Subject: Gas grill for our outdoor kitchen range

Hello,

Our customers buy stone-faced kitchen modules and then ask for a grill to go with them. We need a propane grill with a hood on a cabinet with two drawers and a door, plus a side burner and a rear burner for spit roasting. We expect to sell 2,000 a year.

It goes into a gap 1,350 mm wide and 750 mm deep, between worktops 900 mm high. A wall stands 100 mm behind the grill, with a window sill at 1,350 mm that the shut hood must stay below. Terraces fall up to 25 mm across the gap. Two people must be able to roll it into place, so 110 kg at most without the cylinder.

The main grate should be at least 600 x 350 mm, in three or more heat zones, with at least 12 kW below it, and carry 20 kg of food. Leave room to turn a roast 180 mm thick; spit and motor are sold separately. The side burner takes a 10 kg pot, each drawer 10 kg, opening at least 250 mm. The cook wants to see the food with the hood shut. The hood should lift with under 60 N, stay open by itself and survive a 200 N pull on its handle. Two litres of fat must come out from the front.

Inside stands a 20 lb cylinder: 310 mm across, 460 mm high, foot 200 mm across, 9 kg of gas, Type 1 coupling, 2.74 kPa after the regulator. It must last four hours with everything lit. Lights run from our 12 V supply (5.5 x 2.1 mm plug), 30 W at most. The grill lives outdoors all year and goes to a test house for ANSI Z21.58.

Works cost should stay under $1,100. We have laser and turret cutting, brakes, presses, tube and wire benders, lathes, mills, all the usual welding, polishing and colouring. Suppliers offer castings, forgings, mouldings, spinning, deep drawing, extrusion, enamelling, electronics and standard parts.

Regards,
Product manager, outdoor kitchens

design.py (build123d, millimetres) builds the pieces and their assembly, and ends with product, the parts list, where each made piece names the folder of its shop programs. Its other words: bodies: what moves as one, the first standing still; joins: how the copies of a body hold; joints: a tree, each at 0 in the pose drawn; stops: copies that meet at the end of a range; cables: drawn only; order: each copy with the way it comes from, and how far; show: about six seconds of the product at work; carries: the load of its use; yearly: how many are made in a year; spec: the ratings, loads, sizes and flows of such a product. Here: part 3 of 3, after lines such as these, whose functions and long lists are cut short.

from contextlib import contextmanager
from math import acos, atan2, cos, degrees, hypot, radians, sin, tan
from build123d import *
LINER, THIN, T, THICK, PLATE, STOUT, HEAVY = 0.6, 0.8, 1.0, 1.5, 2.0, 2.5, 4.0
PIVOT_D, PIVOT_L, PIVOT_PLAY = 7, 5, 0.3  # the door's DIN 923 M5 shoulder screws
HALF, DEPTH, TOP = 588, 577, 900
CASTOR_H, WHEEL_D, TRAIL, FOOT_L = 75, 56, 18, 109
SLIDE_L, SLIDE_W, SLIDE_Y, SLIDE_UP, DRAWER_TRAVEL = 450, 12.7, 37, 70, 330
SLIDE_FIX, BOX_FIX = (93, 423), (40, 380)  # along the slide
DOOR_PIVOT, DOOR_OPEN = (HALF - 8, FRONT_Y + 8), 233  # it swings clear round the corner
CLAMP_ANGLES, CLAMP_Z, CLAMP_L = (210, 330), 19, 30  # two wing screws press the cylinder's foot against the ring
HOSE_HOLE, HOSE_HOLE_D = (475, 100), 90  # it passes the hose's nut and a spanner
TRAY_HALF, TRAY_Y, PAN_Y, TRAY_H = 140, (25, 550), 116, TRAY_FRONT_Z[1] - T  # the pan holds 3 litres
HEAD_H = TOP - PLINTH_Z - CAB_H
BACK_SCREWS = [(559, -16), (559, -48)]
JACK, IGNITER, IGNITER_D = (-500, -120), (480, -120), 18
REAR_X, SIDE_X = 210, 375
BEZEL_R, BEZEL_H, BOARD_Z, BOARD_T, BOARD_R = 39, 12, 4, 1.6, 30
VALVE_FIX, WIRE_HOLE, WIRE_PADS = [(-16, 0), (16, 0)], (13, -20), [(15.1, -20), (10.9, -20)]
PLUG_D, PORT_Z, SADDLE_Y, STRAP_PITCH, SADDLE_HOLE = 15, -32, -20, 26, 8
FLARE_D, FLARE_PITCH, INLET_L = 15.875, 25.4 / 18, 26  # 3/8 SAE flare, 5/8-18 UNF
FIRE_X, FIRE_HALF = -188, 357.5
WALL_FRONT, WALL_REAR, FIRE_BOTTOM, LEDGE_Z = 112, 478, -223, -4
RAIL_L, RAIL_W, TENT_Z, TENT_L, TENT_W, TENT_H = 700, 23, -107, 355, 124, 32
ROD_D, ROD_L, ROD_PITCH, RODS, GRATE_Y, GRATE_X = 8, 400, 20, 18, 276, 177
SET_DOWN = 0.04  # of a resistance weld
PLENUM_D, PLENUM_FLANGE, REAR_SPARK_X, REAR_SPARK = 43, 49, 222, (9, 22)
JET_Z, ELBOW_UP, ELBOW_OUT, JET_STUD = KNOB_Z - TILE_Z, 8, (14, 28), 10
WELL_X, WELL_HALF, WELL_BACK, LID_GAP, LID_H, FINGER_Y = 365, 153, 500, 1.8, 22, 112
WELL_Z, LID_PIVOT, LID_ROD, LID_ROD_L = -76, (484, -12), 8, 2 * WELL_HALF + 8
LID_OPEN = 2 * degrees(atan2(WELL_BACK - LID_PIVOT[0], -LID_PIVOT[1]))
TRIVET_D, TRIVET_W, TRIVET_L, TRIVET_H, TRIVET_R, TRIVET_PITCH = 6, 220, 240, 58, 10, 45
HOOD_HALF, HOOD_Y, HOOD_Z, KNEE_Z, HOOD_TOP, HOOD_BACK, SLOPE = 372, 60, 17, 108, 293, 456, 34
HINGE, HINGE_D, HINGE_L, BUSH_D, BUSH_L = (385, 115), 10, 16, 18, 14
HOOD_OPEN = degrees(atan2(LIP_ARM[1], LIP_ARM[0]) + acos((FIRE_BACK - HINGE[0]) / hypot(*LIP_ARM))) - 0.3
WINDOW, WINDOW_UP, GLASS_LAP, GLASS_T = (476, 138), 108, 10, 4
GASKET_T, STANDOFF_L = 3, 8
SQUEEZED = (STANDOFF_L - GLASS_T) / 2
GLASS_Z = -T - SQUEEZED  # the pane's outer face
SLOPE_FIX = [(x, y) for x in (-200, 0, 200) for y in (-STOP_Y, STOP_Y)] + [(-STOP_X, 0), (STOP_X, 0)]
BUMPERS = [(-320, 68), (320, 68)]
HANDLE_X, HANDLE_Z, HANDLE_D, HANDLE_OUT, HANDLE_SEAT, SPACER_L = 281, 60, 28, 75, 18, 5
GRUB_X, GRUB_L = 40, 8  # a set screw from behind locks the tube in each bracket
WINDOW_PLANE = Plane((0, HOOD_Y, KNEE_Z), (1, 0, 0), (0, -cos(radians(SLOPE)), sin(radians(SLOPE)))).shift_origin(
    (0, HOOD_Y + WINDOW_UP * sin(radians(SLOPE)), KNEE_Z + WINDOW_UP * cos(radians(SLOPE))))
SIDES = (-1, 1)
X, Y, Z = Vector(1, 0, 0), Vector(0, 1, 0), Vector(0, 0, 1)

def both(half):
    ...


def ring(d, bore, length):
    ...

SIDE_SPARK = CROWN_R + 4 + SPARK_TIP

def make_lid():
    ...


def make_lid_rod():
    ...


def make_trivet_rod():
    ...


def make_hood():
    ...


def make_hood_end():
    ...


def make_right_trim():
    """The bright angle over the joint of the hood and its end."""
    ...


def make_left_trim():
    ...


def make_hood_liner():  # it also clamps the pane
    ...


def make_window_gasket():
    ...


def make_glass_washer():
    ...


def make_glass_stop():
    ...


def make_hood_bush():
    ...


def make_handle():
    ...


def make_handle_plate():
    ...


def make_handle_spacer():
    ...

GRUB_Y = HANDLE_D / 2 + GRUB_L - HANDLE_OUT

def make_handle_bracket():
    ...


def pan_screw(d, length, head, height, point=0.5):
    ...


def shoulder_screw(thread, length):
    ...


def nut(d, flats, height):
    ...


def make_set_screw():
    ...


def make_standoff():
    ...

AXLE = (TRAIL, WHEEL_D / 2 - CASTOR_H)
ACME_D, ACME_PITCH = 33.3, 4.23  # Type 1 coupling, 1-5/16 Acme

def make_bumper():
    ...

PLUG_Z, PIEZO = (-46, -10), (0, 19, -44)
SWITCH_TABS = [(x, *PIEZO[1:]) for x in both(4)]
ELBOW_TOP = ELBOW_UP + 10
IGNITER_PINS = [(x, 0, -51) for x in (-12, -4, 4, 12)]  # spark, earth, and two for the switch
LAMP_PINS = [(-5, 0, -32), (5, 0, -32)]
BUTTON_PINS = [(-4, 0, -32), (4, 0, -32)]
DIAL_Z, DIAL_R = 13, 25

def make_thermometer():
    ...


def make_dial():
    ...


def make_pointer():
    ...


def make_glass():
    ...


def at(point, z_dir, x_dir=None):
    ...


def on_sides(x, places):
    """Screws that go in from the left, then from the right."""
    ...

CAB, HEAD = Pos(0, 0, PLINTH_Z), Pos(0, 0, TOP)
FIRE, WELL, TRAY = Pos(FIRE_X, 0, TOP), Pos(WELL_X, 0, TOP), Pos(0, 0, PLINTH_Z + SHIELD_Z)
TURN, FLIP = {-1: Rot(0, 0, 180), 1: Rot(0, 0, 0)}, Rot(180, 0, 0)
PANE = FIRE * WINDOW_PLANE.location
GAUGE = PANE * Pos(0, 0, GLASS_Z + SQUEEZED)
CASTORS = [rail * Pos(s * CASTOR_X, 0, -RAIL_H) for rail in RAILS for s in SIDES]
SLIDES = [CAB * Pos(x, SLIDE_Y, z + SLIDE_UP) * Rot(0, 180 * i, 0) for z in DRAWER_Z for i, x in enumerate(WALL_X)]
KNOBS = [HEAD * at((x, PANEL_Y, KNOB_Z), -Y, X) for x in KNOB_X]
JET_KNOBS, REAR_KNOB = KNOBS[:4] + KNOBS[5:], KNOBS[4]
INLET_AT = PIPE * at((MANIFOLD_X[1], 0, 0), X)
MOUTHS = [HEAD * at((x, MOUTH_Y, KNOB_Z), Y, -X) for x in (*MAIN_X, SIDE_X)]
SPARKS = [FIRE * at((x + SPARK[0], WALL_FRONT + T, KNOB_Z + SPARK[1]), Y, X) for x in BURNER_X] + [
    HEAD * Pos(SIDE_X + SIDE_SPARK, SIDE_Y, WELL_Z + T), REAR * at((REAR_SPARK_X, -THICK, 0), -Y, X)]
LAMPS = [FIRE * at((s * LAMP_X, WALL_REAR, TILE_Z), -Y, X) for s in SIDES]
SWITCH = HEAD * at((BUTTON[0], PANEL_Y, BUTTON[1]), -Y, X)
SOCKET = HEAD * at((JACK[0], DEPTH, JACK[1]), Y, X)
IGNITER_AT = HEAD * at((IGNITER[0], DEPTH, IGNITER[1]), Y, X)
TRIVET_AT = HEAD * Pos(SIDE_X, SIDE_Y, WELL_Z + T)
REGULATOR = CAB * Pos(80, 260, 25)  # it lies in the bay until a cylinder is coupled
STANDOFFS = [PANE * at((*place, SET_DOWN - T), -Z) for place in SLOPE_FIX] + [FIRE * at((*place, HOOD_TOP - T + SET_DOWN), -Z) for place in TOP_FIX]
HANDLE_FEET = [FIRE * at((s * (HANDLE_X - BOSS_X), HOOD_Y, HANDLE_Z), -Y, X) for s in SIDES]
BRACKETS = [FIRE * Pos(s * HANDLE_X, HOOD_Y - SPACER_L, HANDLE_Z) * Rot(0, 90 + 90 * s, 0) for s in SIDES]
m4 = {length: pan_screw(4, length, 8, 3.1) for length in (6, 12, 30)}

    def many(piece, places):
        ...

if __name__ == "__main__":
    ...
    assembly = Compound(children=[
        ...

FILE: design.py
        *many(make_trivet_rod(), [TRIVET_AT * at((0, i * TRIVET_PITCH, TRIVET_H + TRIVET_D), X) for i in range(-2, 3)]
              + [TRIVET_AT * at((0, y, TRIVET_D / 2), X) for y in both(TRIVET_L / 2 - TRIVET_D + SET_DOWN)]),  # Trivet rod
        WELL * make_lid(),  # Lid-1

        WELL * at((0, *LID_PIVOT), X) * make_lid_rod(),  # Lid rod-1
        *many(ring(14, LID_ROD + 0.1, 1.5), [WELL * place * FLIP for place in on_sides(WELL_HALF, [LID_PIVOT])]),  # Lid washer

        FIRE * make_hood(),  # Hood-1
        *many(make_hood_end(), [FIRE * Pos(s * (HOOD_HALF + T / 2), 0, 0) for s in SIDES]),  # Hood end
        FIRE * Pos(-HOOD_HALF, 0, 0) * make_left_trim(),  # Left trim-1
        FIRE * Pos(HOOD_HALF, 0, 0) * make_right_trim(),  # Right trim-1
        *many(make_hood_bush(), [FIRE * at((s * HOOD_HALF, *HINGE), X * -s) for s in SIDES]),  # Hood bush

        *many(shoulder_screw(8, HINGE_L), [FIRE * place for place in on_sides(FIRE_HALF + HINGE_L, [HINGE])]),  # Hinge screw
        *many(make_standoff(), STANDOFFS),  # Standoff
        *many(make_glass_stop(), [s * Pos(0, 0, 0.5) for s in STANDOFFS[:len(SLOPE_FIX)]]),  # Glass stop
        FIRE * make_hood_liner(),  # Hood liner-1
        *many(m4[6], [s * Pos(0, 0, STANDOFF_L + LINER) for s in STANDOFFS]),  # Liner screw
        PANE * Pos(0, 0, GLASS_Z) * make_glass(),  # Glass-1
        *many(make_window_gasket(), [PANE * Pos(0, 0, z) for z in (GLASS_Z + SQUEEZED / 2, GLASS_Z - GLASS_T - SQUEEZED / 2)]),  # Window gasket
        *many(make_glass_washer(), [PANE * Pos(0, 0, z + (SQUEEZED - GASKET_T) / 2) for z in (GLASS_Z, GLASS_Z - GLASS_T - SQUEEZED)]),  # Glass washer
        GAUGE * make_thermometer(),  # Thermometer-1
        GAUGE * Pos(0, 0, DIAL_Z) * make_dial(),  # Dial-1
        GAUGE * Pos(0, 0, DIAL_Z) * make_pointer(),  # Pointer-1
        GAUGE * at((0, 0, -STANDOFF_L), -Z) * nut(10, 16, 5),  # Thermometer nut-1
        FIRE * at((0, HOOD_Y - SPACER_L - HANDLE_OUT, HANDLE_Z), X) * make_handle(),  # Handle-1
        *many(make_handle_bracket(), BRACKETS),  # Handle bracket
        *many(make_set_screw(), [b * at((GRUB_X, GRUB_Y, 0), Y) for b in BRACKETS]),  # Tube screw
        *many(make_handle_spacer(), HANDLE_FEET),  # Handle spacer
        *many(make_handle_plate(), [foot * Pos(0, 0, -T - STOUT) for foot in HANDLE_FEET]),  # Handle plate
        *many(pan_screw(6, 25, 12, 4.6), [foot * at((0, 0, -T - STOUT), -Z) for foot in HANDLE_FEET]),  # Handle screw
        *many(make_bumper(), [FIRE * Pos(*place, HOOD_Z) for place in BUMPERS]),  # Bumper
    ])


# ---------------------------------------------------------------- product

def made(material, finish, *names):
    return {name: {"folder": name.lower().replace(" ", "_"), "material": material, "finish": finish} for name in names}


def bought(what, *names, material="stainless steel 304", finish="stainless steel", **more):
    return {name: {"bought": what, "material": material, "finish": finish, **more} for name in names}


def thread(male, d, pitch, start, end):
    return {"male": male, "d": d, "pitch": pitch, "from": start, "to": end}


def axial(male, d, pitch, start, end):
    return [thread(male, d, pitch, (0, 0, start), (0, 0, end))]


def n(name, first, last=None):
    """Copies 1 to first of a piece, or first to last."""
    return [f"{name}-{i}" for i in (range(first, last + 1) if last else range(1, first + 1))]


def on_wall(name, wall):
    """The four copies that hold the slides on one inner wall."""
    return n(name, 2 * wall - 1, 2 * wall) + n(name, 2 * wall + 3, 2 * wall + 4)


def joined(how, copies, *others):
    return [[a, b, how] for a in copies for b in others]


def paired(how, copies, others):
    return [[a, b, how] for a, b in zip(copies, others)]


def put(copies, way=None, travel=40):
    return {"put": [copies] if isinstance(copies, str) else copies, **({"from": way, "travel": travel} if way is not None else {})}


def from_sides(name, each, travel=20):
    return [put(n(name, each), -X, travel), put(n(name, each + 1, 2 * each), X, travel)]


def led(copies, *path):
    return {"put": [copies] if isinstance(copies, str) else copies, "path": path}


def group(name, *steps):
    return {"group": name, "steps": steps}


def spot(frame, *point):
    return (frame * Pos(*point)).position


def hinge(name, where, axis, limits=None, on="frame", **more):
    return {"name": name, "type": "hinge", "on": on, "moves": name, "at": where, "axis": axis, **({"range": limits} if limits else {}), **more}


def slide(name, where, axis, travel, **more):
    return {"name": name, "type": "slide", "on": "frame", "moves": name, "at": where, "axis": axis, "range": [0, travel], **more}


def cable(d, colour, *points):
    ways = [(b - a).normalized() for a, b in zip(points, points[1:])]
    return {"d": d, "finish": colour, "through": [["frame", p, (u + v).normalized()] for p, u, v in zip(points, [ways[0], *ways], [*ways, ways[-1]])]}


# Black sheet is bought coloured where its welds lie out of sight (cabinet, tray, head back); the other weldments are coloured after welding
STEEL, BLACK, BRIGHT = "stainless steel 304", "blackened steel", "stainless steel"
VALVE, REAR_VALVE = "propane grill valve with piezo igniter and 1.0 jet", "propane grill valve with ignition switch and 8 mm compression outlet"
CASTOR = "swivel castor 56 mm, M10 stem with locking patch, 40 kg"
BALL_SLIDE = "ball slide 35 x 450, three-quarter extension, with hold-in detent, 35 kg a pair"
VALVE_THREADS = [thread(False, 4, 0.7, (x, y, -T), (x, y, -T - 4)) for x, y in VALVE_FIX] + [
    thread(False, 4, 0.7, (0, SADDLE_Y, PORT_Z + z), (0, SADDLE_Y + 10, PORT_Z + z)) for z in both(STRAP_PITCH / 2)]
VALVES, STEMS = [*n("Valve", 4), "Rear valve-1", "Valve-5"], [*n("Valve stem", 4), "Rear valve stem-1", "Valve stem-5"]
SIDE_PANELS, HEAD_SIDES, TRIMS = ["Left side-1", "Right side-1"], ["Left head side-1", "Right head side-1"], ["Left trim-1", "Right trim-1"]
OUT = WINDOW_PLANE.z_dir

pieces = {
    **made(STEEL, BLACK, "Floor", "Left side", "Right side", "Inner wall", "Shield", "Back", "Drawer front", "Drawer liner", "Door", "Door bracket",
           "Tray front", "Left head side", "Right head side", "Head back", "Counter", "Beam", "Control panel", "Panel bracket", "Cheek", "Rear wall",
           "Front wall", "Cowl", "Motor bracket", "Lid", "Hood", "Hood end", "Hand guard", "Drawer box", "Drawer pull", "Door pull", "Hand rim",
           "Hanger", "Well", "Funnel", "Rail", "Burner rail", "Tent rail", "Rack ledge", "Hinge plate", "Hood bush", "Handle plate"),
    **made("stainless steel 430", BLACK, "Door liner"),  # magnetic, for the catch
    **made(STEEL, BRIGHT, "Manifold", "Manifold cap", "Inlet", "Valve strap", "Long rim", "Short rim", "Spit bearing", "Burner", "Side mixer",
           "Mixer plate", "Shutter", "Heat screen", "Plenum", "Plenum end", "Tile seat", "Tile frame", "Rear mixer", "Jet bracket", "Tent",
           "Grate bearer", "Grate rod", "Rack bar", "Rack wire", "Trivet leg", "Trivet rod", "Left trim", "Right trim", "Hood liner", "Lid rod",
           "Base rail", "Foot plate", "Cylinder ring", "Tray", "Tray end", "Tray rail"),
    **made(STEEL, "chrome", "Handle", "Knob disc"),
    **made("zinc", "chrome", "Bezel", "Knob rim", "Handle bracket"),
    **made("zinc", "black paint", "Opener"),
    **made("aluminium A380", "aluminium", "Crown"),
    **made("brass C360", "brass", "Burner cap"),
    **made("PC", "#d5dae6 plastic", "Knob"),
    **made("rubber EPDM", "#38393d rubber", "Knob grip"),
    **made("felt", "#55565a paint", "Window gasket", "Glass washer", "Glass stop"),  # glass-fibre felt for 500 C
    **made("felt", "white paint", "Tile gasket", "Long packing", "Short packing"),  # ceramic-fibre felt for 1260 C
    **made("bakelite", "black plastic", "Handle spacer"),
    **made("FR4", "white paint", "Light board"),
    **bought("TAPPING 4.8x9.5", "Catch screw", "Rear screw", "Counter screw", "Beam screw", "Panel screw", "Opener screw", "Cowl screw",
             "Burner screw", "Lamp screw", "Hanger screw", "Screen screw", "Mixer screw", "Frame screw", "Mount screw"),
    **bought("ISO7045 M5x6", "Head screw", "Back screw", "Bracket screw", "Bearing screw"),
    **bought("ISO4762 M3x6", "Shutter screw"),
    **bought("ISO7045 M4x6", "Slide screw", "Drawer screw", "Liner screw"),
    **bought("ISO7045 M4x12", "Valve screw"),
    **bought("ISO7045 M4x30", "Strap screw"),
    **bought("ISO7045 M6x25", "Handle screw"),
    **bought("ISO4026 M4x8", "Tube screw"),
    **bought("wing screw DIN 316 M6 x 30", "Cylinder screw", threads=axial(True, 6, 1, 0, -CLAMP_L)),
    **bought("CLINCH M5", "Door nut", "Bracket nut", "Bearing nut", material="stainless steel 420"),  # the hardened kind for 304 sheet
    **bought("ISO4035 M8x1", "Electrode nut", "Socket nut"),
    **bought("ISO4035 M10x1", "Thermometer nut", "Holder nut"),
    **bought("ISO4035 M16x1", "Button nut"),
    **bought("nylon washer 7.4 x 14 x 1.6", "Door washer", material="PA6", finish="black plastic"),
    **bought("shim washer DIN 988 8 x 14 x 1.5", "Lid washer"),
    **bought("ORING 8x1.5", "Saddle seal", material="rubber FKM", finish="black rubber"),
    **bought("JACK 5.5x2.1", "Socket"),
    **bought("etched plate 90 x 100 x 0.5 with adhesive back: open hood, shut all valves, wait 5 minutes, then light", "Lighting plate"),
    **bought("weld nut DIN 929 M10", "Weld nut", threads=axial(False, 10, 1.5, 0, 8)),
    **bought("weld nut DIN 929 M8", "Hinge nut", threads=axial(False, 8, 1.25, 0, 6.5)),
    **bought("weld nut DIN 929 M5", "Head nut", "Back nut", threads=axial(False, 5, 0.8, 0, 4)),
    **bought("weld nut DIN 929 M4", "Slide nut", threads=axial(False, 4, 0.7, 0, 3.5)),
    **bought("flanged weld standoff M4 x 8", "Standoff", threads=axial(False, 4, 0.7, STANDOFF_L, 0)),
    **bought("shoulder screw DIN 923 M5 x 5, with locking patch", "Door pivot", threads=axial(True, 5, 0.8, -PIVOT_L, -PIVOT_L - 7)),
    **bought("shoulder screw DIN 923 M8 x 16", "Hinge screw", threads=axial(True, 8, 1.25, -HINGE_L, -HINGE_L - 11)),  # set in heat-proof thread lock
    **bought("levelling foot M10 x 90, with locking patch", "Foot", grams=100, threads=axial(True, 10, 1.5, 19, FOOT_L)),
    **bought(CASTOR, "Castor", grams=110, threads=axial(True, 10, 1.5, 0, 15)),
    **bought(CASTOR, "Castor wheel", material="PA6", finish="black plastic", grams=45),
    **bought(BALL_SLIDE, "Slide", grams=190),
    **bought(BALL_SLIDE, "Slide runner", grams=130,
             threads=[thread(False, 4, 0.7, (SLIDE_W, y, 0), (6, y, 0)) for y in BOX_FIX]),
    **bought("magnet catch 40 N", "Catch", material="PA6", finish="black plastic", grams=25),
    **bought("propane regulator 2.74 kPa with Type 1 coupling and hose", "Regulator", material="zinc", finish="zinc steel", grams=350,
             threads=[thread(False, ACME_D, ACME_PITCH, (0, 0, 0), (0, -18, 0))]),
    **bought("hose end with 3/8 SAE flare nut", "Hose end", material="brass C360", finish="brass", threads=axial(False, FLARE_D, FLARE_PITCH, 11, 22)),
    **bought("coiled knob compression ring 13 x 4", "Hub ring", material="stainless spring steel 301", flexible=True),
    **bought("grommet 84 x 90", "Grommet", material="rubber EPDM", finish="black rubber"),
    **bought("grommet 6.4 x 9.5", "Wire grommet", material="silicone", finish="black rubber"),
    **bought("push-in bumper 14 x 5", "Bumper", material="silicone", finish="black rubber"),
    **bought(VALVE, "Valve", material="brass CW617N", finish="brass", grams=140, threads=VALVE_THREADS),
    **bought(VALVE, "Valve stem", material="brass C360", finish="brass", grams=40),
    **bought(REAR_VALVE, "Rear valve", material="brass CW617N", finish="brass", grams=140, threads=VALVE_THREADS),
    **bought(REAR_VALVE, "Rear valve stem", material="brass C360", finish="brass", grams=40),
    **bought("spark electrode M8 x 36", "Electrode", material="ceramic", finish="white paint", grams=8, threads=axial(True, 8, 1, 0, -8)),
    **bought("bulkhead jet holder M10 x 1, elbow with 8 mm compression nut", "Jet holder", material="brass CW617N", finish="brass",
             threads=axial(True, JET_STUD, 1, ELBOW_UP, ELBOW_TOP) + axial(False, 6, 0.75, ELBOW_TOP, ELBOW_TOP - 8)),
    **bought("hexagon gas jet M6 x 0.75, bore 1.0", "Rear jet", material="brass C360", finish="brass", threads=axial(True, 6, 0.75, 0, -6)),
    **bought("corrugated stainless gas line 8 x 800, plain ends", "Gas line", flexible=True),
    **bought("spark generator 1.5 V, one outlet", "Igniter", material="PBT-GF30", finish="black plastic", grams=45,
             threads=axial(True, IGNITER_D, 1.5, 0, 10)),
    **bought("spark generator's contact spring 0.6 x 9, free length 9", "Cell spring", material="stainless spring steel 301"),
    **bought("CELL AA", "Cell", grams=23),
    **bought("spark generator's battery cap M18 x 1.5", "Battery cap", material="PBT-GF30", finish="black plastic", threads=axial(False, IGNITER_D, 1.5, 0, 12)),
    **bought("spark electrode M8 x 9", "Rear electrode", material="ceramic", finish="white paint", grams=5, threads=axial(True, 8, 1, 0, -8)),
    **bought("perforated ceramic burner tile 138 x 60 x 12", "Tile", material="ceramic", finish="#b8aca0 paint", grams=90),
    **bought("halogen oven lamp G4 12 V 10 W", "Lamp", grams=50),
    **bought("halogen oven lamp G4 12 V 10 W", "Lamp lens", material="glass", finish="clear"),
    **bought("latching push switch 16 mm, 12 V 3 A", "Button", grams=15, threads=axial(True, 16, 1, 0, -20)),
    **bought("latching push switch 16 mm, 12 V 3 A", "Button cap"),
    **bought("toughened glass 496 x 158 x 4", "Glass", material="glass", finish="clear"),
    **bought("bimetal thermometer 74 mm, 400 C", "Thermometer", grams=80, threads=axial(True, 10, 1, 0, -16)),
    **bought("bimetal thermometer 74 mm, 400 C", "Dial", finish="white paint", grams=4),
    **bought("bimetal thermometer 74 mm, 400 C", "Pointer", finish="red paint"),
}
pieces["Inlet"]["threads"] = axial(True, FLARE_D, FLARE_PITCH, 9, 22)

bodies = {
    "frame": ["Floor-1"],
    "hood": ["Hood-1", *n("Hood end", 2), *TRIMS, *n("Hood bush", 2), *n("Standoff", 10), "Hood liner-1", *n("Liner screw", 10), "Glass-1", *n("Glass stop", 8),
             *n("Window gasket", 2), *n("Glass washer", 2), "Thermometer-1", "Dial-1", "Thermometer nut-1", "Handle-1", *n("Handle bracket", 2),
             *n("Handle spacer", 2), *n("Handle plate", 2), *n("Handle screw", 2), *n("Tube screw", 2), *n("Bumper", 2)],
    "pointer": ["Pointer-1"],
    "lid": ["Lid-1"],
    "door": ["Door-1", "Door pull-1", "Door liner-1", *n("Door nut", 2), *n("Door pivot", 2)],
    "tray": ["Tray-1", *n("Tray end", 2), "Tray front-1"],
    "button": ["Button cap-1"],
    **{f"drawer {i}": [f"Drawer front-{i}", f"Drawer pull-{i}", f"Drawer liner-{i}", f"Drawer box-{i}", *n("Slide runner", 2 * i - 1, 2 * i),
                       *n("Drawer screw", 4 * i - 3, 4 * i)] for i in (1, 2)},
    **{f"knob {i}": [stem, f"Knob-{i}", f"Hub ring-{i}", f"Knob grip-{i}", f"Knob rim-{i}", f"Knob disc-{i}"] for i, stem in enumerate(STEMS, 1)},
    **{f"wheel {i}": [f"Castor wheel-{i}"] for i in range(1, 5)},
}

joins = [
    # Laps are spot welded, edges TIG welded, nuts and crossing rods resistance welded; seams that hold gas or grease run all along,
    # the others are stitched
    *joined("weld", [*n("Base rail", 2), *n("Inner wall", 2), *SIDE_PANELS, "Cylinder ring-1"], "Floor-1"),
    *joined("weld", [*n("Weld nut", 2), *n("Foot plate", 2)], "Base rail-1"), *joined("weld", [*n("Weld nut", 3, 4), *n("Foot plate", 3, 4)], "Base rail-2"),
    *paired("weld", n("Weld nut", 5, 8), n("Foot plate", 4)),
    *joined("weld", [*n("Inner wall", 2), *SIDE_PANELS, *n("Tray rail", 2)], "Shield-1"), *joined("weld", ["Back-1"], *SIDE_PANELS, "Floor-1", "Shield-1"),
    *(pair for i in (1, 2) for pair in joined("weld", [f"Inner wall-{i}"], *on_wall("Slide nut", i))),
    *joined("weld", ["Left side-1"], *n("Head nut", 2)), *joined("weld", ["Right side-1"], *n("Head nut", 3, 4), "Door bracket-1"),
    *paired("weld", n("Drawer liner", 2), n("Drawer front", 2)), *paired("weld", n("Drawer liner", 2), n("Drawer box", 2)),
    *paired("weld", n("Drawer liner", 2), n("Drawer pull", 2)), *joined("weld", ["Door liner-1"], "Door-1", "Door pull-1"),
    *joined("weld", ["Tray front-1", *n("Tray end", 2)], "Tray-1"),
    *paired("weld", HEAD_SIDES, n("Hand rim", 2)), ["Left head side-1", "Hand guard-1", "weld"], *joined("weld", ["Head back-1"], *n("Back nut", 4)),
    *joined("weld", n("Cheek", 2), "Front wall-1", "Rear wall-1", "Funnel-1"), *joined("weld", ["Funnel-1"], "Front wall-1", "Rear wall-1"),
    *paired("weld", [*n("Rack ledge", 2), *n("Hinge plate", 2)], 2 * n("Cheek", 2)), *paired("weld", n("Hinge plate", 2), n("Hinge nut", 2)),
    ["Tent rail-1", "Front wall-1", "weld"], *joined("weld", ["Tent rail-2", "Rail-1", "Burner rail-1"], "Rear wall-1"),
    *joined("weld", ["Rear mixer-1", "Tile seat-1", *n("Plenum end", 2)], "Plenum-1"), *joined("weld", n("Plenum end", 2), "Tile seat-1"),
    ["Jet bracket-1", "Rear mixer-1", "weld"], ["Mixer plate-1", "Side mixer-1", "weld"],
    *joined("weld", ["Beam-1", "Well-1", "Long rim-2", *n("Short rim", 2), *n("Hanger", 2)], "Counter-1"),
    *joined("weld", n("Short rim", 2), *n("Long rim", 2)), *joined("weld", ["Long rim-1", *n("Hanger", 2)], "Beam-1"), ["Lid rod-1", "Well-1", "weld"],
    *joined("weld", n("Panel bracket", 2), "Control panel-1"), *joined("weld", ["Manifold cap-1", "Inlet-1"], "Manifold-1"),
    *joined("weld", n("Grate rod", RODS), *n("Grate bearer", 2)), *joined("weld", n("Grate rod", RODS + 1, 2 * RODS), *n("Grate bearer", 3, 4)),
    *joined("weld", n("Rack wire", 7), *n("Rack bar", 3)), *joined("weld", n("Trivet rod", 7), *n("Trivet leg", 2)),
    *joined("weld", ["Hood-1"], *TRIMS, *n("Standoff", 10), *n("Handle plate", 2)),
    *paired("weld", n("Hood end", 2), TRIMS), *paired("weld", n("Hood end", 2), n("Hood bush", 2)),
    *joined("clamp", n("Valve strap", 6), "Manifold-1"),
    *joined("crimp", ["Gas line-1"], "Rear valve-1", "Jet holder-1"),  # gripped by the olives of compression nuts, which can be undone
    *paired("press", n("Door nut", 2), ["Door-1", "Door pull-1"]), *joined("press", n("Bracket nut", 3), "Cheek-1"),
    *joined("press", n("Bearing nut", 2), "Spit bearing-1"), *joined("press", n("Bearing nut", 3, 4), "Spit bearing-2"),
    *paired("press", n("Knob", 6), STEMS),  # a push-on fit: the ring, not the interference, holds the slit hub on the stem
    *paired("clamp", n("Hub ring", 6), n("Knob", 6)), *paired("press", n("Knob grip", 6), n("Knob", 6)),
    *paired("glue", n("Knob rim", 6), n("Knob", 6)), *paired("glue", n("Knob disc", 6), n("Knob", 6)),
    ["Lighting plate-1", "Control panel-1", "glue"],
    *joined("snap", n("Bumper", 2), "Hood-1"), ["Grommet-1", "Shield-1", "snap"], *joined("snap", n("Wire grommet", 6), "Control panel-1"),
    *joined("rests", n("Tent", 4), *n("Tent rail", 2)),
    *paired("rests", n("Grate bearer", 4), 2 * ["Front wall-1", "Rail-1"]), *paired("rests", ["Rack bar-1", "Rack bar-3"], n("Rack ledge", 2)),
    *joined("rests", n("Trivet rod", 6, 7), "Well-1"), ["Crown-1", "Side mixer-1", "rests"], ["Burner cap-1", "Crown-1", "rests"],
    ["Regulator-1", "Floor-1", "rests"],  # in use it hangs on the cylinder's valve
]

# The air shutters (a quarter turn), the feet (20 up, 35 down) and the cylinder's screws stay where they are set, and the castors swivel:
# all stand with the frame
joints = [
    hinge("hood", spot(FIRE, 0, *HINGE), -X, [0, HOOD_OPEN], holds_by="hand"),  # hood and lid fall shut, or lie open past their centre
    hinge("lid", spot(WELL, 0, *LID_PIVOT), -X, [0, LID_OPEN], holds_by="hand"),
    hinge("pointer", GAUGE.position, -OUT, [0, 315], on="hood", holds_by="load"),
    hinge("door", spot(CAB, *DOOR_PIVOT, 0), Z, [0, DOOR_OPEN]),
    slide("tray", TRAY.position, -Y, TRAY_Y[1], comes_out=True),
    slide("button", SWITCH.position, Y, 2),
    *(slide(f"drawer {i}", SLIDES[2 * i - 1].position, -Y, DRAWER_TRAVEL) for i in (1, 2)),
    # A knob is pushed in 4 mm to leave "off", and sparks on its way to "high" at 90 (knob 5 for as long as it is held in): only the turn is listed
    *(hinge(f"knob {i + 1}", knob.position, -Y, [0, 180], holds_by=[STEMS[i], VALVES[i]]) for i, knob in enumerate(KNOBS)),
    *(hinge(f"wheel {i}", spot(castor, 0, *AXLE), X) for i, castor in enumerate(CASTORS, 1)),
]

stops = [{"joint": joint, "at": end, "between": pair} for joint, end, pair in [
    ("hood", 0, ["Bumper-1", "Long rim-1"]), ("hood", HOOD_OPEN, ["Hood-1", "Cowl-1"]),
    ("lid", 0, ["Lid-1", "Well-1"]), ("lid", LID_OPEN, ["Lid-1", "Counter-1"]),
    ("door", 0, ["Door liner-1", "Catch-1"]), ("door", DOOR_OPEN, ["Door-1", "Right side-1"]),
    ("tray", 0, ["Tray front-1", "Left head side-1"])]]

order = [
    # Cabinet
    *(group(f"rail {i}", put(f"Base rail-{i}"), put(n("Weld nut", 2 * i - 1, 2 * i), Z), put(n("Foot plate", 2 * i - 1, 2 * i), -Z),
            put(n("Weld nut", 2 * i + 3, 2 * i + 4), -Z)) for i in (1, 2)),
    *(group(f"wall {i}", put(f"Inner wall-{i}"), put(on_wall("Slide nut", i), X * s)) for i, s in enumerate(SIDES, 1)),
    *(group(f"side {i}", put(side), put(n("Head nut", 2 * i - 1, 2 * i), -Z)) for i, side in enumerate(SIDE_PANELS, 1)),
    put("Floor-1"), put(["@rail 1", "@rail 2"], -Z, 70), put("Cylinder ring-1", Z), put(["@wall 1", "@wall 2"], Z), put("Shield-1", Z),
    put("@side 1", -X), put("@side 2", X), put(n("Tray rail", 2), Z), put("Door bracket-1", Z),
    put(n("Foot", 4), -Z, 70), *(put(f"Cylinder screw-{i}", X.rotate(Axis.Z, angle), 20) for i, angle in enumerate(CLAMP_ANGLES, 1)),
    put([*n("Castor", 4), *n("Castor wheel", 4)], -Z, 60), put("Grommet-1", Z), put("Catch-1", -Y, 70), led(n("Catch screw", 2), 30 * Z, -100 * Y),
    put([*n("Slide", 4), *n("Slide runner", 4)], -Y, 500),
    put(on_wall("Slide screw", 1), X, 25), put(on_wall("Slide screw", 2), -X, 25),
    # The back is welded on with the sides, and each drawer is screwed to its runners while it is pulled out
    *(step for i in (1, 2) for step in (
        group(f"drawer {i}", put(f"Drawer liner-{i}"), put(f"Drawer box-{i}", Y), put([f"Drawer front-{i}", f"Drawer pull-{i}"], -Y)),
        put(f"@drawer {i}", -Y, 500), led(n("Drawer screw", 4 * i - 3, 4 * i - 2), 15 * X, 130 * Z, 520 * Y),
        led(n("Drawer screw", 4 * i - 1, 4 * i), -15 * X, 130 * Z, 520 * Y))),
    put("Back-1", Y), led("Regulator-1", 30 * Z, -300 * Y),
    group("door pull", put("Door pull-1"), led("Door nut-2", -3 * Z, 5 * Y, -20 * Z)),
    group("door", put("Door-1"), led("Door nut-1", 3 * Z, 30 * Y), put("Door liner-1", Y), put("@door pull", -Y)),
    put("Door washer-1", -Y), put("@door", -Y), put("Door pivot-1", -Z, 70), put("Door pivot-2", Z),
    group("head side 1", put(HEAD_SIDES[0]), put("Hand rim-1", X), put("Hand guard-1", X)), group("head side 2", put(HEAD_SIDES[1]), put("Hand rim-2", -X)),
    put(["@head side 1", "@head side 2"], Z), put(n("Head screw", 4), Z, 15),

    # Firebox and counter
    group("rear burner", put("Plenum-1"), put("Rear mixer-1", -Z), put("Jet bracket-1", -Z), put("Tile seat-1", -Y), *from_sides("Plenum end", 1),
          put("Jet holder-1", -Z), led("Holder nut-1", 10 * Z, 30 * Y), led("Rear jet-1", 7 * Z, 30 * Y), put("Tile gasket-1", -Y),
          put(n("Long packing", 2), -Y), put(n("Short packing", 4), -Y), put(n("Tile", 3), -Y), put("Tile frame-1", -Y),
          put([*n("Frame screw", 6), "Rear electrode-1"], -Y), put("Electrode nut-6", Y, 20)),
    group("rear wall", put("Rear wall-1"), put(["Burner rail-1", "Tent rail-2", "Rail-1"], -Y)),
    group("front wall", put("Front wall-1"), put("Tent rail-1", Y)),
    *(group(f"cheek {i}", put(f"Cheek-{i}"), put([f"Hinge plate-{i}", f"Rack ledge-{i}"], X * -s), put(f"Hinge nut-{i}", X * -s)) for i, s in enumerate(SIDES, 1)),
    *(group(f"bearing {i}", put(f"Spit bearing-{i}"), put(n("Bearing nut", 2 * i - 1, 2 * i), X * -s)) for i, s in enumerate(SIDES, 1)),
    group("firebox", put("@cheek 1"), put(n("Bracket nut", 3), X), put(["@rear wall", "@front wall"], X), put("@cheek 2", X),
          put("Funnel-1", -Z, 90), led(n("Electrode", 4), 50 * Y, 250 * Z), put(n("Electrode nut", 4), -Y, 20),
          put("Heat screen-1", -Y), put(n("Screen screw", 4), -Y, 15)),
    group("side mixer", put("Side mixer-1"), put("Mixer plate-1", Z, 50), put("Shutter-5", -Y), put("Shutter screw-5", -Z, 10)),
    group("beam", put("Beam-1"), *from_sides("Beam screw", 2)),
    *(group(f"burner {i}", put(f"Burner-{i}"), put(f"Shutter-{i}", -Y), put(f"Shutter screw-{i}", -Z, 10)) for i in range(1, 5)),
    group("trivet", put(n("Trivet leg", 2)), put(n("Trivet rod", 5), Z), put("Trivet rod-6", Y), put("Trivet rod-7", -Y)),
    group("top", put("Counter-1"), put(["Well-1", *n("Hanger", 2)], -Z, 110), put("@beam", -Y, 100), put(n("Long rim", 2), Z),
          put("Short rim-1", -X), put("Short rim-2", X),
          put("@firebox", Z, 250), led(n("Hanger screw", 3), 40 * X, 350 * Z), led(n("Hanger screw", 4, 6), -40 * X, 350 * Z),
          put([*n("Lamp", 2), *n("Lamp lens", 2)], -Y), put(n("Lamp screw", 4), -Y, 15),
          led("@rear burner", 10 * Y, 340 * Z), put(n("Mount screw", 2), -Y, 15),
          put("@side mixer", -Z, 50), put(n("Mixer screw", 2), Z, 15),
          put("Electrode-5", Z), put("Electrode nut-5", -Z, 20), put("Crown-1", Z), put("Burner cap-1", Z), put("@trivet", Z, 80),
          put("Lid-1", Z), put(n("Lid washer", 2), Z), put("Lid rod-1", X, 400),
          put("Cowl-1", Z, 240), *from_sides("Cowl screw", 2),
          put(["@bearing 1", "@bearing 2"], Z, 100), *from_sides("Bearing screw", 2), put("Motor bracket-1", -X), put(n("Bracket screw", 3), -X, 15)),
    put("@top", Z, 260), *from_sides("Counter screw", 2),
    # Controls
    group("gas train", put("Manifold-1"), put("Manifold cap-1", -X), put("Inlet-1", X), put(n("Saddle seal", 6), Z), put([*VALVES, *STEMS], Z),
          put(n("Valve strap", 6), -Z), put(n("Strap screw", 12), -Z)),
    group("panel", put("Control panel-1"), put(n("Panel bracket", 2), Y, 50), put(n("Wire grommet", 6), -Y), put("@gas train", Y, 70),
          put(n("Bezel", 6), -Y, 60), put(n("Light board", 6), -Y, 60), put(n("Valve screw", 12), -Y), put(["Opener-1", "Lighting plate-1", "Button-1", "Button cap-1"], -Y),
          put(n("Opener screw", 2), -Y), put("Button nut-1", Y)),
    put("@panel", -Y, 130), *from_sides("Panel screw", 3),
    {**put("Gas line-1"), "in_place": "threaded"},  # it is screwed to its valve on the bench, led back beside the firebox and joined from the rear
    led("Hose end-1", 20 * X, 58 * Y, -200 * Z, 190 * Y - 170 * X, -515 * Z),  # up from the cylinder's bay
    # Each burner is tilted in from above and slipped onto its valve
    *({**led(f"@burner {i}", 125 * Z, -10 * Y, 250 * Z), "turn": {"at": spot(MOUTHS[i - 1], 0, 90, 0), "axis": X, "angle": 35}} for i in range(1, 5)),
    put(n("Burner screw", 4), Z, 15),
    group("head back", put("Head back-1"), put(n("Back nut", 2), X), put(n("Back nut", 3, 4), -X), put("Socket-1", Y), put("Socket nut-1", -Y),
          put("Igniter-1", -Y), put("Cell spring-1", Y, 60), put("Cell-1", Y, 60), put("Battery cap-1", Y)),
    put("@head back", Y, 60), *from_sides("Back screw", 2), put(n("Rear screw", 4), Y),
    *(group(f"knob {i}", put(f"Knob-{i}"), put(f"Hub ring-{i}", Y), put(f"Knob grip-{i}", -Y), put(f"Knob disc-{i}", -Y), put(f"Knob rim-{i}", -Y))
      for i in range(1, 7)),
    put([f"@knob {i}" for i in range(1, 7)], -Y, 50),
    # Loose parts
    group("tray", put("Tray-1"), *from_sides("Tray end", 1), put("Tray front-1", -Y, 60)), put("@tray", -Y, 560),
    {**led(n("Tent", 4), 25 * Z - 60 * Y, 300 * Z), "turn": {"at": spot(FIRE, 0, WALL_REAR - 5, TENT_Z + TENT_H), "axis": -X, "angle": 20}},
    *(group(f"grate {i}", put(n("Grate bearer", 2 * i - 1, 2 * i)), put(n("Grate rod", RODS * (i - 1) + 1, RODS * i), Z)) for i in (1, 2)),
    led(["@grate 1", "@grate 2"], 20 * Z, -450 * Y),
    group("rack", put(n("Rack bar", 3)), put(n("Rack wire", 7), Z)), led("@rack", 15 * Z, -300 * Y),
    # Hood
    *(group(f"end {i}", put(f"Hood end-{i}"), put(f"Hood bush-{i}", X * -s), put(TRIMS[i - 1], X * s)) for i, s in enumerate(SIDES, 1)),
    group("pane", put("Glass-1"), put("Glass washer-1", OUT), put(["Thermometer-1", "Dial-1", "Pointer-1"], OUT, 70), put("Glass washer-2", -OUT, 70),
          put("Thermometer nut-1", -OUT, 70)),
    group("handle", put("Handle-1"), *from_sides("Handle bracket", 1, 40), put(n("Tube screw", 2), Y, 15)),
    group("hood", put("Hood-1"), put(n("Standoff", 8), -OUT, 20), put(n("Standoff", 9, 10), -Z, 20), put(n("Handle plate", 2), Y),
          put("@end 1", -X), put("@end 2", X), put(n("Glass stop", 8), -OUT, 15),
          put("Window gasket-1", -OUT, 30), put("@pane", -OUT, 40), put("Window gasket-2", -OUT, 30), led("Hood liner-1", -35 * Z, 20 * Y, -250 * Z),
          put(n("Liner screw", 8), -OUT, 15), put(n("Liner screw", 9, 10), -Z, 15), put(n("Handle spacer", 2), -Y), put("@handle", -Y),
          put(n("Handle screw", 2), Y), put(n("Bumper", 2), -Z, 15)),
    put("@hood", Z, 240), *from_sides("Hinge screw", 1, 30),
]


def head_points(*points):
    return [spot(HEAD, *point) for point in points]


def pad(knob, pole):
    """A light board's wire pad, and the point behind the panel where its wires turn."""
    return [spot(knob, *WIRE_PADS[pole], z) for z in (BOARD_Z, -6 - 2 * pole)]


def lamp_lead(lamp, pole):
    pin = spot(lamp, *LAMP_PINS[pole])
    return [pin, pin + 6 * Y - 15 * Z, pin + 6 * Y - 150 * Z, pin + 25 * Y - 170 * Z]


def igniter_lead(pin):
    tip = spot(IGNITER_AT, *IGNITER_PINS[pin])
    return [tip - 18 * Y, tip]


def spark_lead(knob, spark, *via):
    return cable(2.5, "white rubber", spot(knob, *PIEZO), spot(knob, 15, 22, -56), *head_points(*via), spot(spark, 0, 0, -26), spot(spark, 0, 0, -16))


WIRE_COLOURS = ("red rubber", "black rubber")  # glass-braided silicone, like the spark leads
SOCKET_PINS, SWITCH_PINS = [spot(SOCKET, x, 0, -13) for x in both(2)], [spot(SWITCH, *pin) for pin in BUTTON_PINS]
ALONG_SIDE = head_points((25 - HALF, 545, -200), (10 - HALF, 505, -243), *[(6 - HALF, y, 3 - HEAD_H) for y in (475, 440, 300, 210, 180)],
                         (10 - HALF, 150, -243), (25 - HALF, 75, -190))  # the wires lie in the cool corner below the firebox
cables = [
    cable(13, "black rubber", spot(INLET_AT, 0, 0, 55), *head_points((495, 48, -166), (505, 85, -200)), spot(TRAY, HOSE_HOLE[0] + 10, HOSE_HOLE[1], -10),
          spot(TRAY, *HOSE_HOLE, -150), spot(CAB, 380, 100, 90), spot(REGULATOR, 110, -115, 25), spot(REGULATOR, 55, -108, 0)),
    # Each igniter's current returns through burner, firebox and valve
    *(spark_lead(knob, spark) for knob, spark in zip(KNOBS[:4], SPARKS)),
    spark_lead(KNOBS[5], SPARKS[4], (SIDE_X + SIDE_SPARK, 260, -110)),
    # The rear valve's switch runs the spark generator until the gas has reached the tiles; the spark returns by an earth lead
    *(cable(1.6, colour, spot(REAR_KNOB, *tab), spot(REAR_KNOB, tab[0], 24, -70), *head_points((REAR_X + 30 + tab[0], 200, -150), (440 + tab[0], 470, -150)),
            *igniter_lead(pin)) for colour, tab, pin in zip(WIRE_COLOURS, SWITCH_TABS, (2, 3))),
    cable(2.5, "white rubber", *igniter_lead(0)[::-1], *head_points((300, 500, -105), (150, 512, -105), *[(FIRE_X + REAR_SPARK_X, 513, z) for z in (-60, 60)]),
          spot(SPARKS[5], 0, 0, -26), spot(SPARKS[5], 0, 0, -16)),
    cable(1.6, WIRE_COLOURS[1], *igniter_lead(1)[::-1], *head_points((540, 520, -90), (570, 555, -52), (HALF - 6, *BACK_SCREWS[1]))),
    # 12 V from a plug-in supply that limits at 3 A: socket, button, then lamps and light boards in parallel
    cable(1.6, WIRE_COLOURS[0], SOCKET_PINS[0], *ALONG_SIDE, SWITCH_PINS[0] + 12 * Y, SWITCH_PINS[0]),
    cable(1.6, WIRE_COLOURS[0], SWITCH_PINS[1], SWITCH_PINS[1] + 18 * Y, *(p + 2 * X for p in ALONG_SIDE[::-1]), *lamp_lead(LAMPS[0], 0)[::-1]),
    cable(1.6, WIRE_COLOURS[0], SWITCH_PINS[1], SWITCH_PINS[1] + 10 * Y + 15 * X, *head_points((-450, 19, -153)), *pad(KNOBS[0], 0)[::-1]),
    cable(1.6, WIRE_COLOURS[1], SOCKET_PINS[1], *lamp_lead(LAMPS[0], 1)[::-1]),
    cable(1.6, WIRE_COLOURS[1], SOCKET_PINS[1], *(p - 2 * X for p in ALONG_SIDE), *head_points((-490, 55, -175), (-450, 19, -156)), *pad(KNOBS[0], 1)[::-1]),
    *(cable(1.6, colour, *lamp_lead(LAMPS[0], pole), *lamp_lead(LAMPS[1], pole)[::-1]) for pole, colour in enumerate(WIRE_COLOURS)),
    *(cable(1.6, colour, *pad(a, pole), *pad(b, pole)[::-1]) for pole, colour in enumerate(WIRE_COLOURS) for a, b in zip(KNOBS, KNOBS[1:])),
]

product = {
    "name": "Outdoor gas grill",
    "yearly": 2000,
    "pieces": pieces,
    "bodies": bodies,
    "joins": joins,
    "joints": joints,
    "stops": stops,
    "cables": cables,
    "order": order,
    "carries": [{"on": n("Grate rod", 2 * RODS), "newtons": 200}, {"on": n("Trivet rod", 5), "newtons": 100},
                *({"on": [box], "newtons": 100} for box in n("Drawer box", 2))],
    "spec": {"size": [2 * HALF, None, TOP + HOOD_TOP + T], "volts": 12, "watts": 22,  # of the lights; the six burners give 21 kW
             "grams": 92300,
             "hot": {**dict.fromkeys(n("Burner", 4), 450), **dict.fromkeys(n("Tile", 3), 850), "Burner cap-1": 400},
             "flows": [{"of": "propane", "bar": 0.0274, "in": spot(INLET_AT, 0, 0, INLET_L - 2), "out": spot(knob, 0, 0, -68),
                        "open": {f"knob {i}": 90}, "shut": {f"knob {i}": 0}, "bore": 4} for i, knob in ((6, KNOBS[5]), (1, KNOBS[0]))]},
    "show": [{"move": {"hood": HOOD_OPEN, "lid": LID_OPEN}, "seconds": 1.5},
             {"move": {f"knob {i}": 90 for i in range(1, 7)}, "seconds": 1},
             {"move": {"button": 2}, "light": True, "seconds": 0.5},
             {"move": {"drawer 1": DRAWER_TRAVEL, "drawer 2": DRAWER_TRAVEL / 2, "door": 90}, "seconds": 1.5},
             {"move": {"hood": 0, "drawer 1": 0, "drawer 2": 0, "door": 0, "pointer": 170}, "seconds": 1.5}],
}
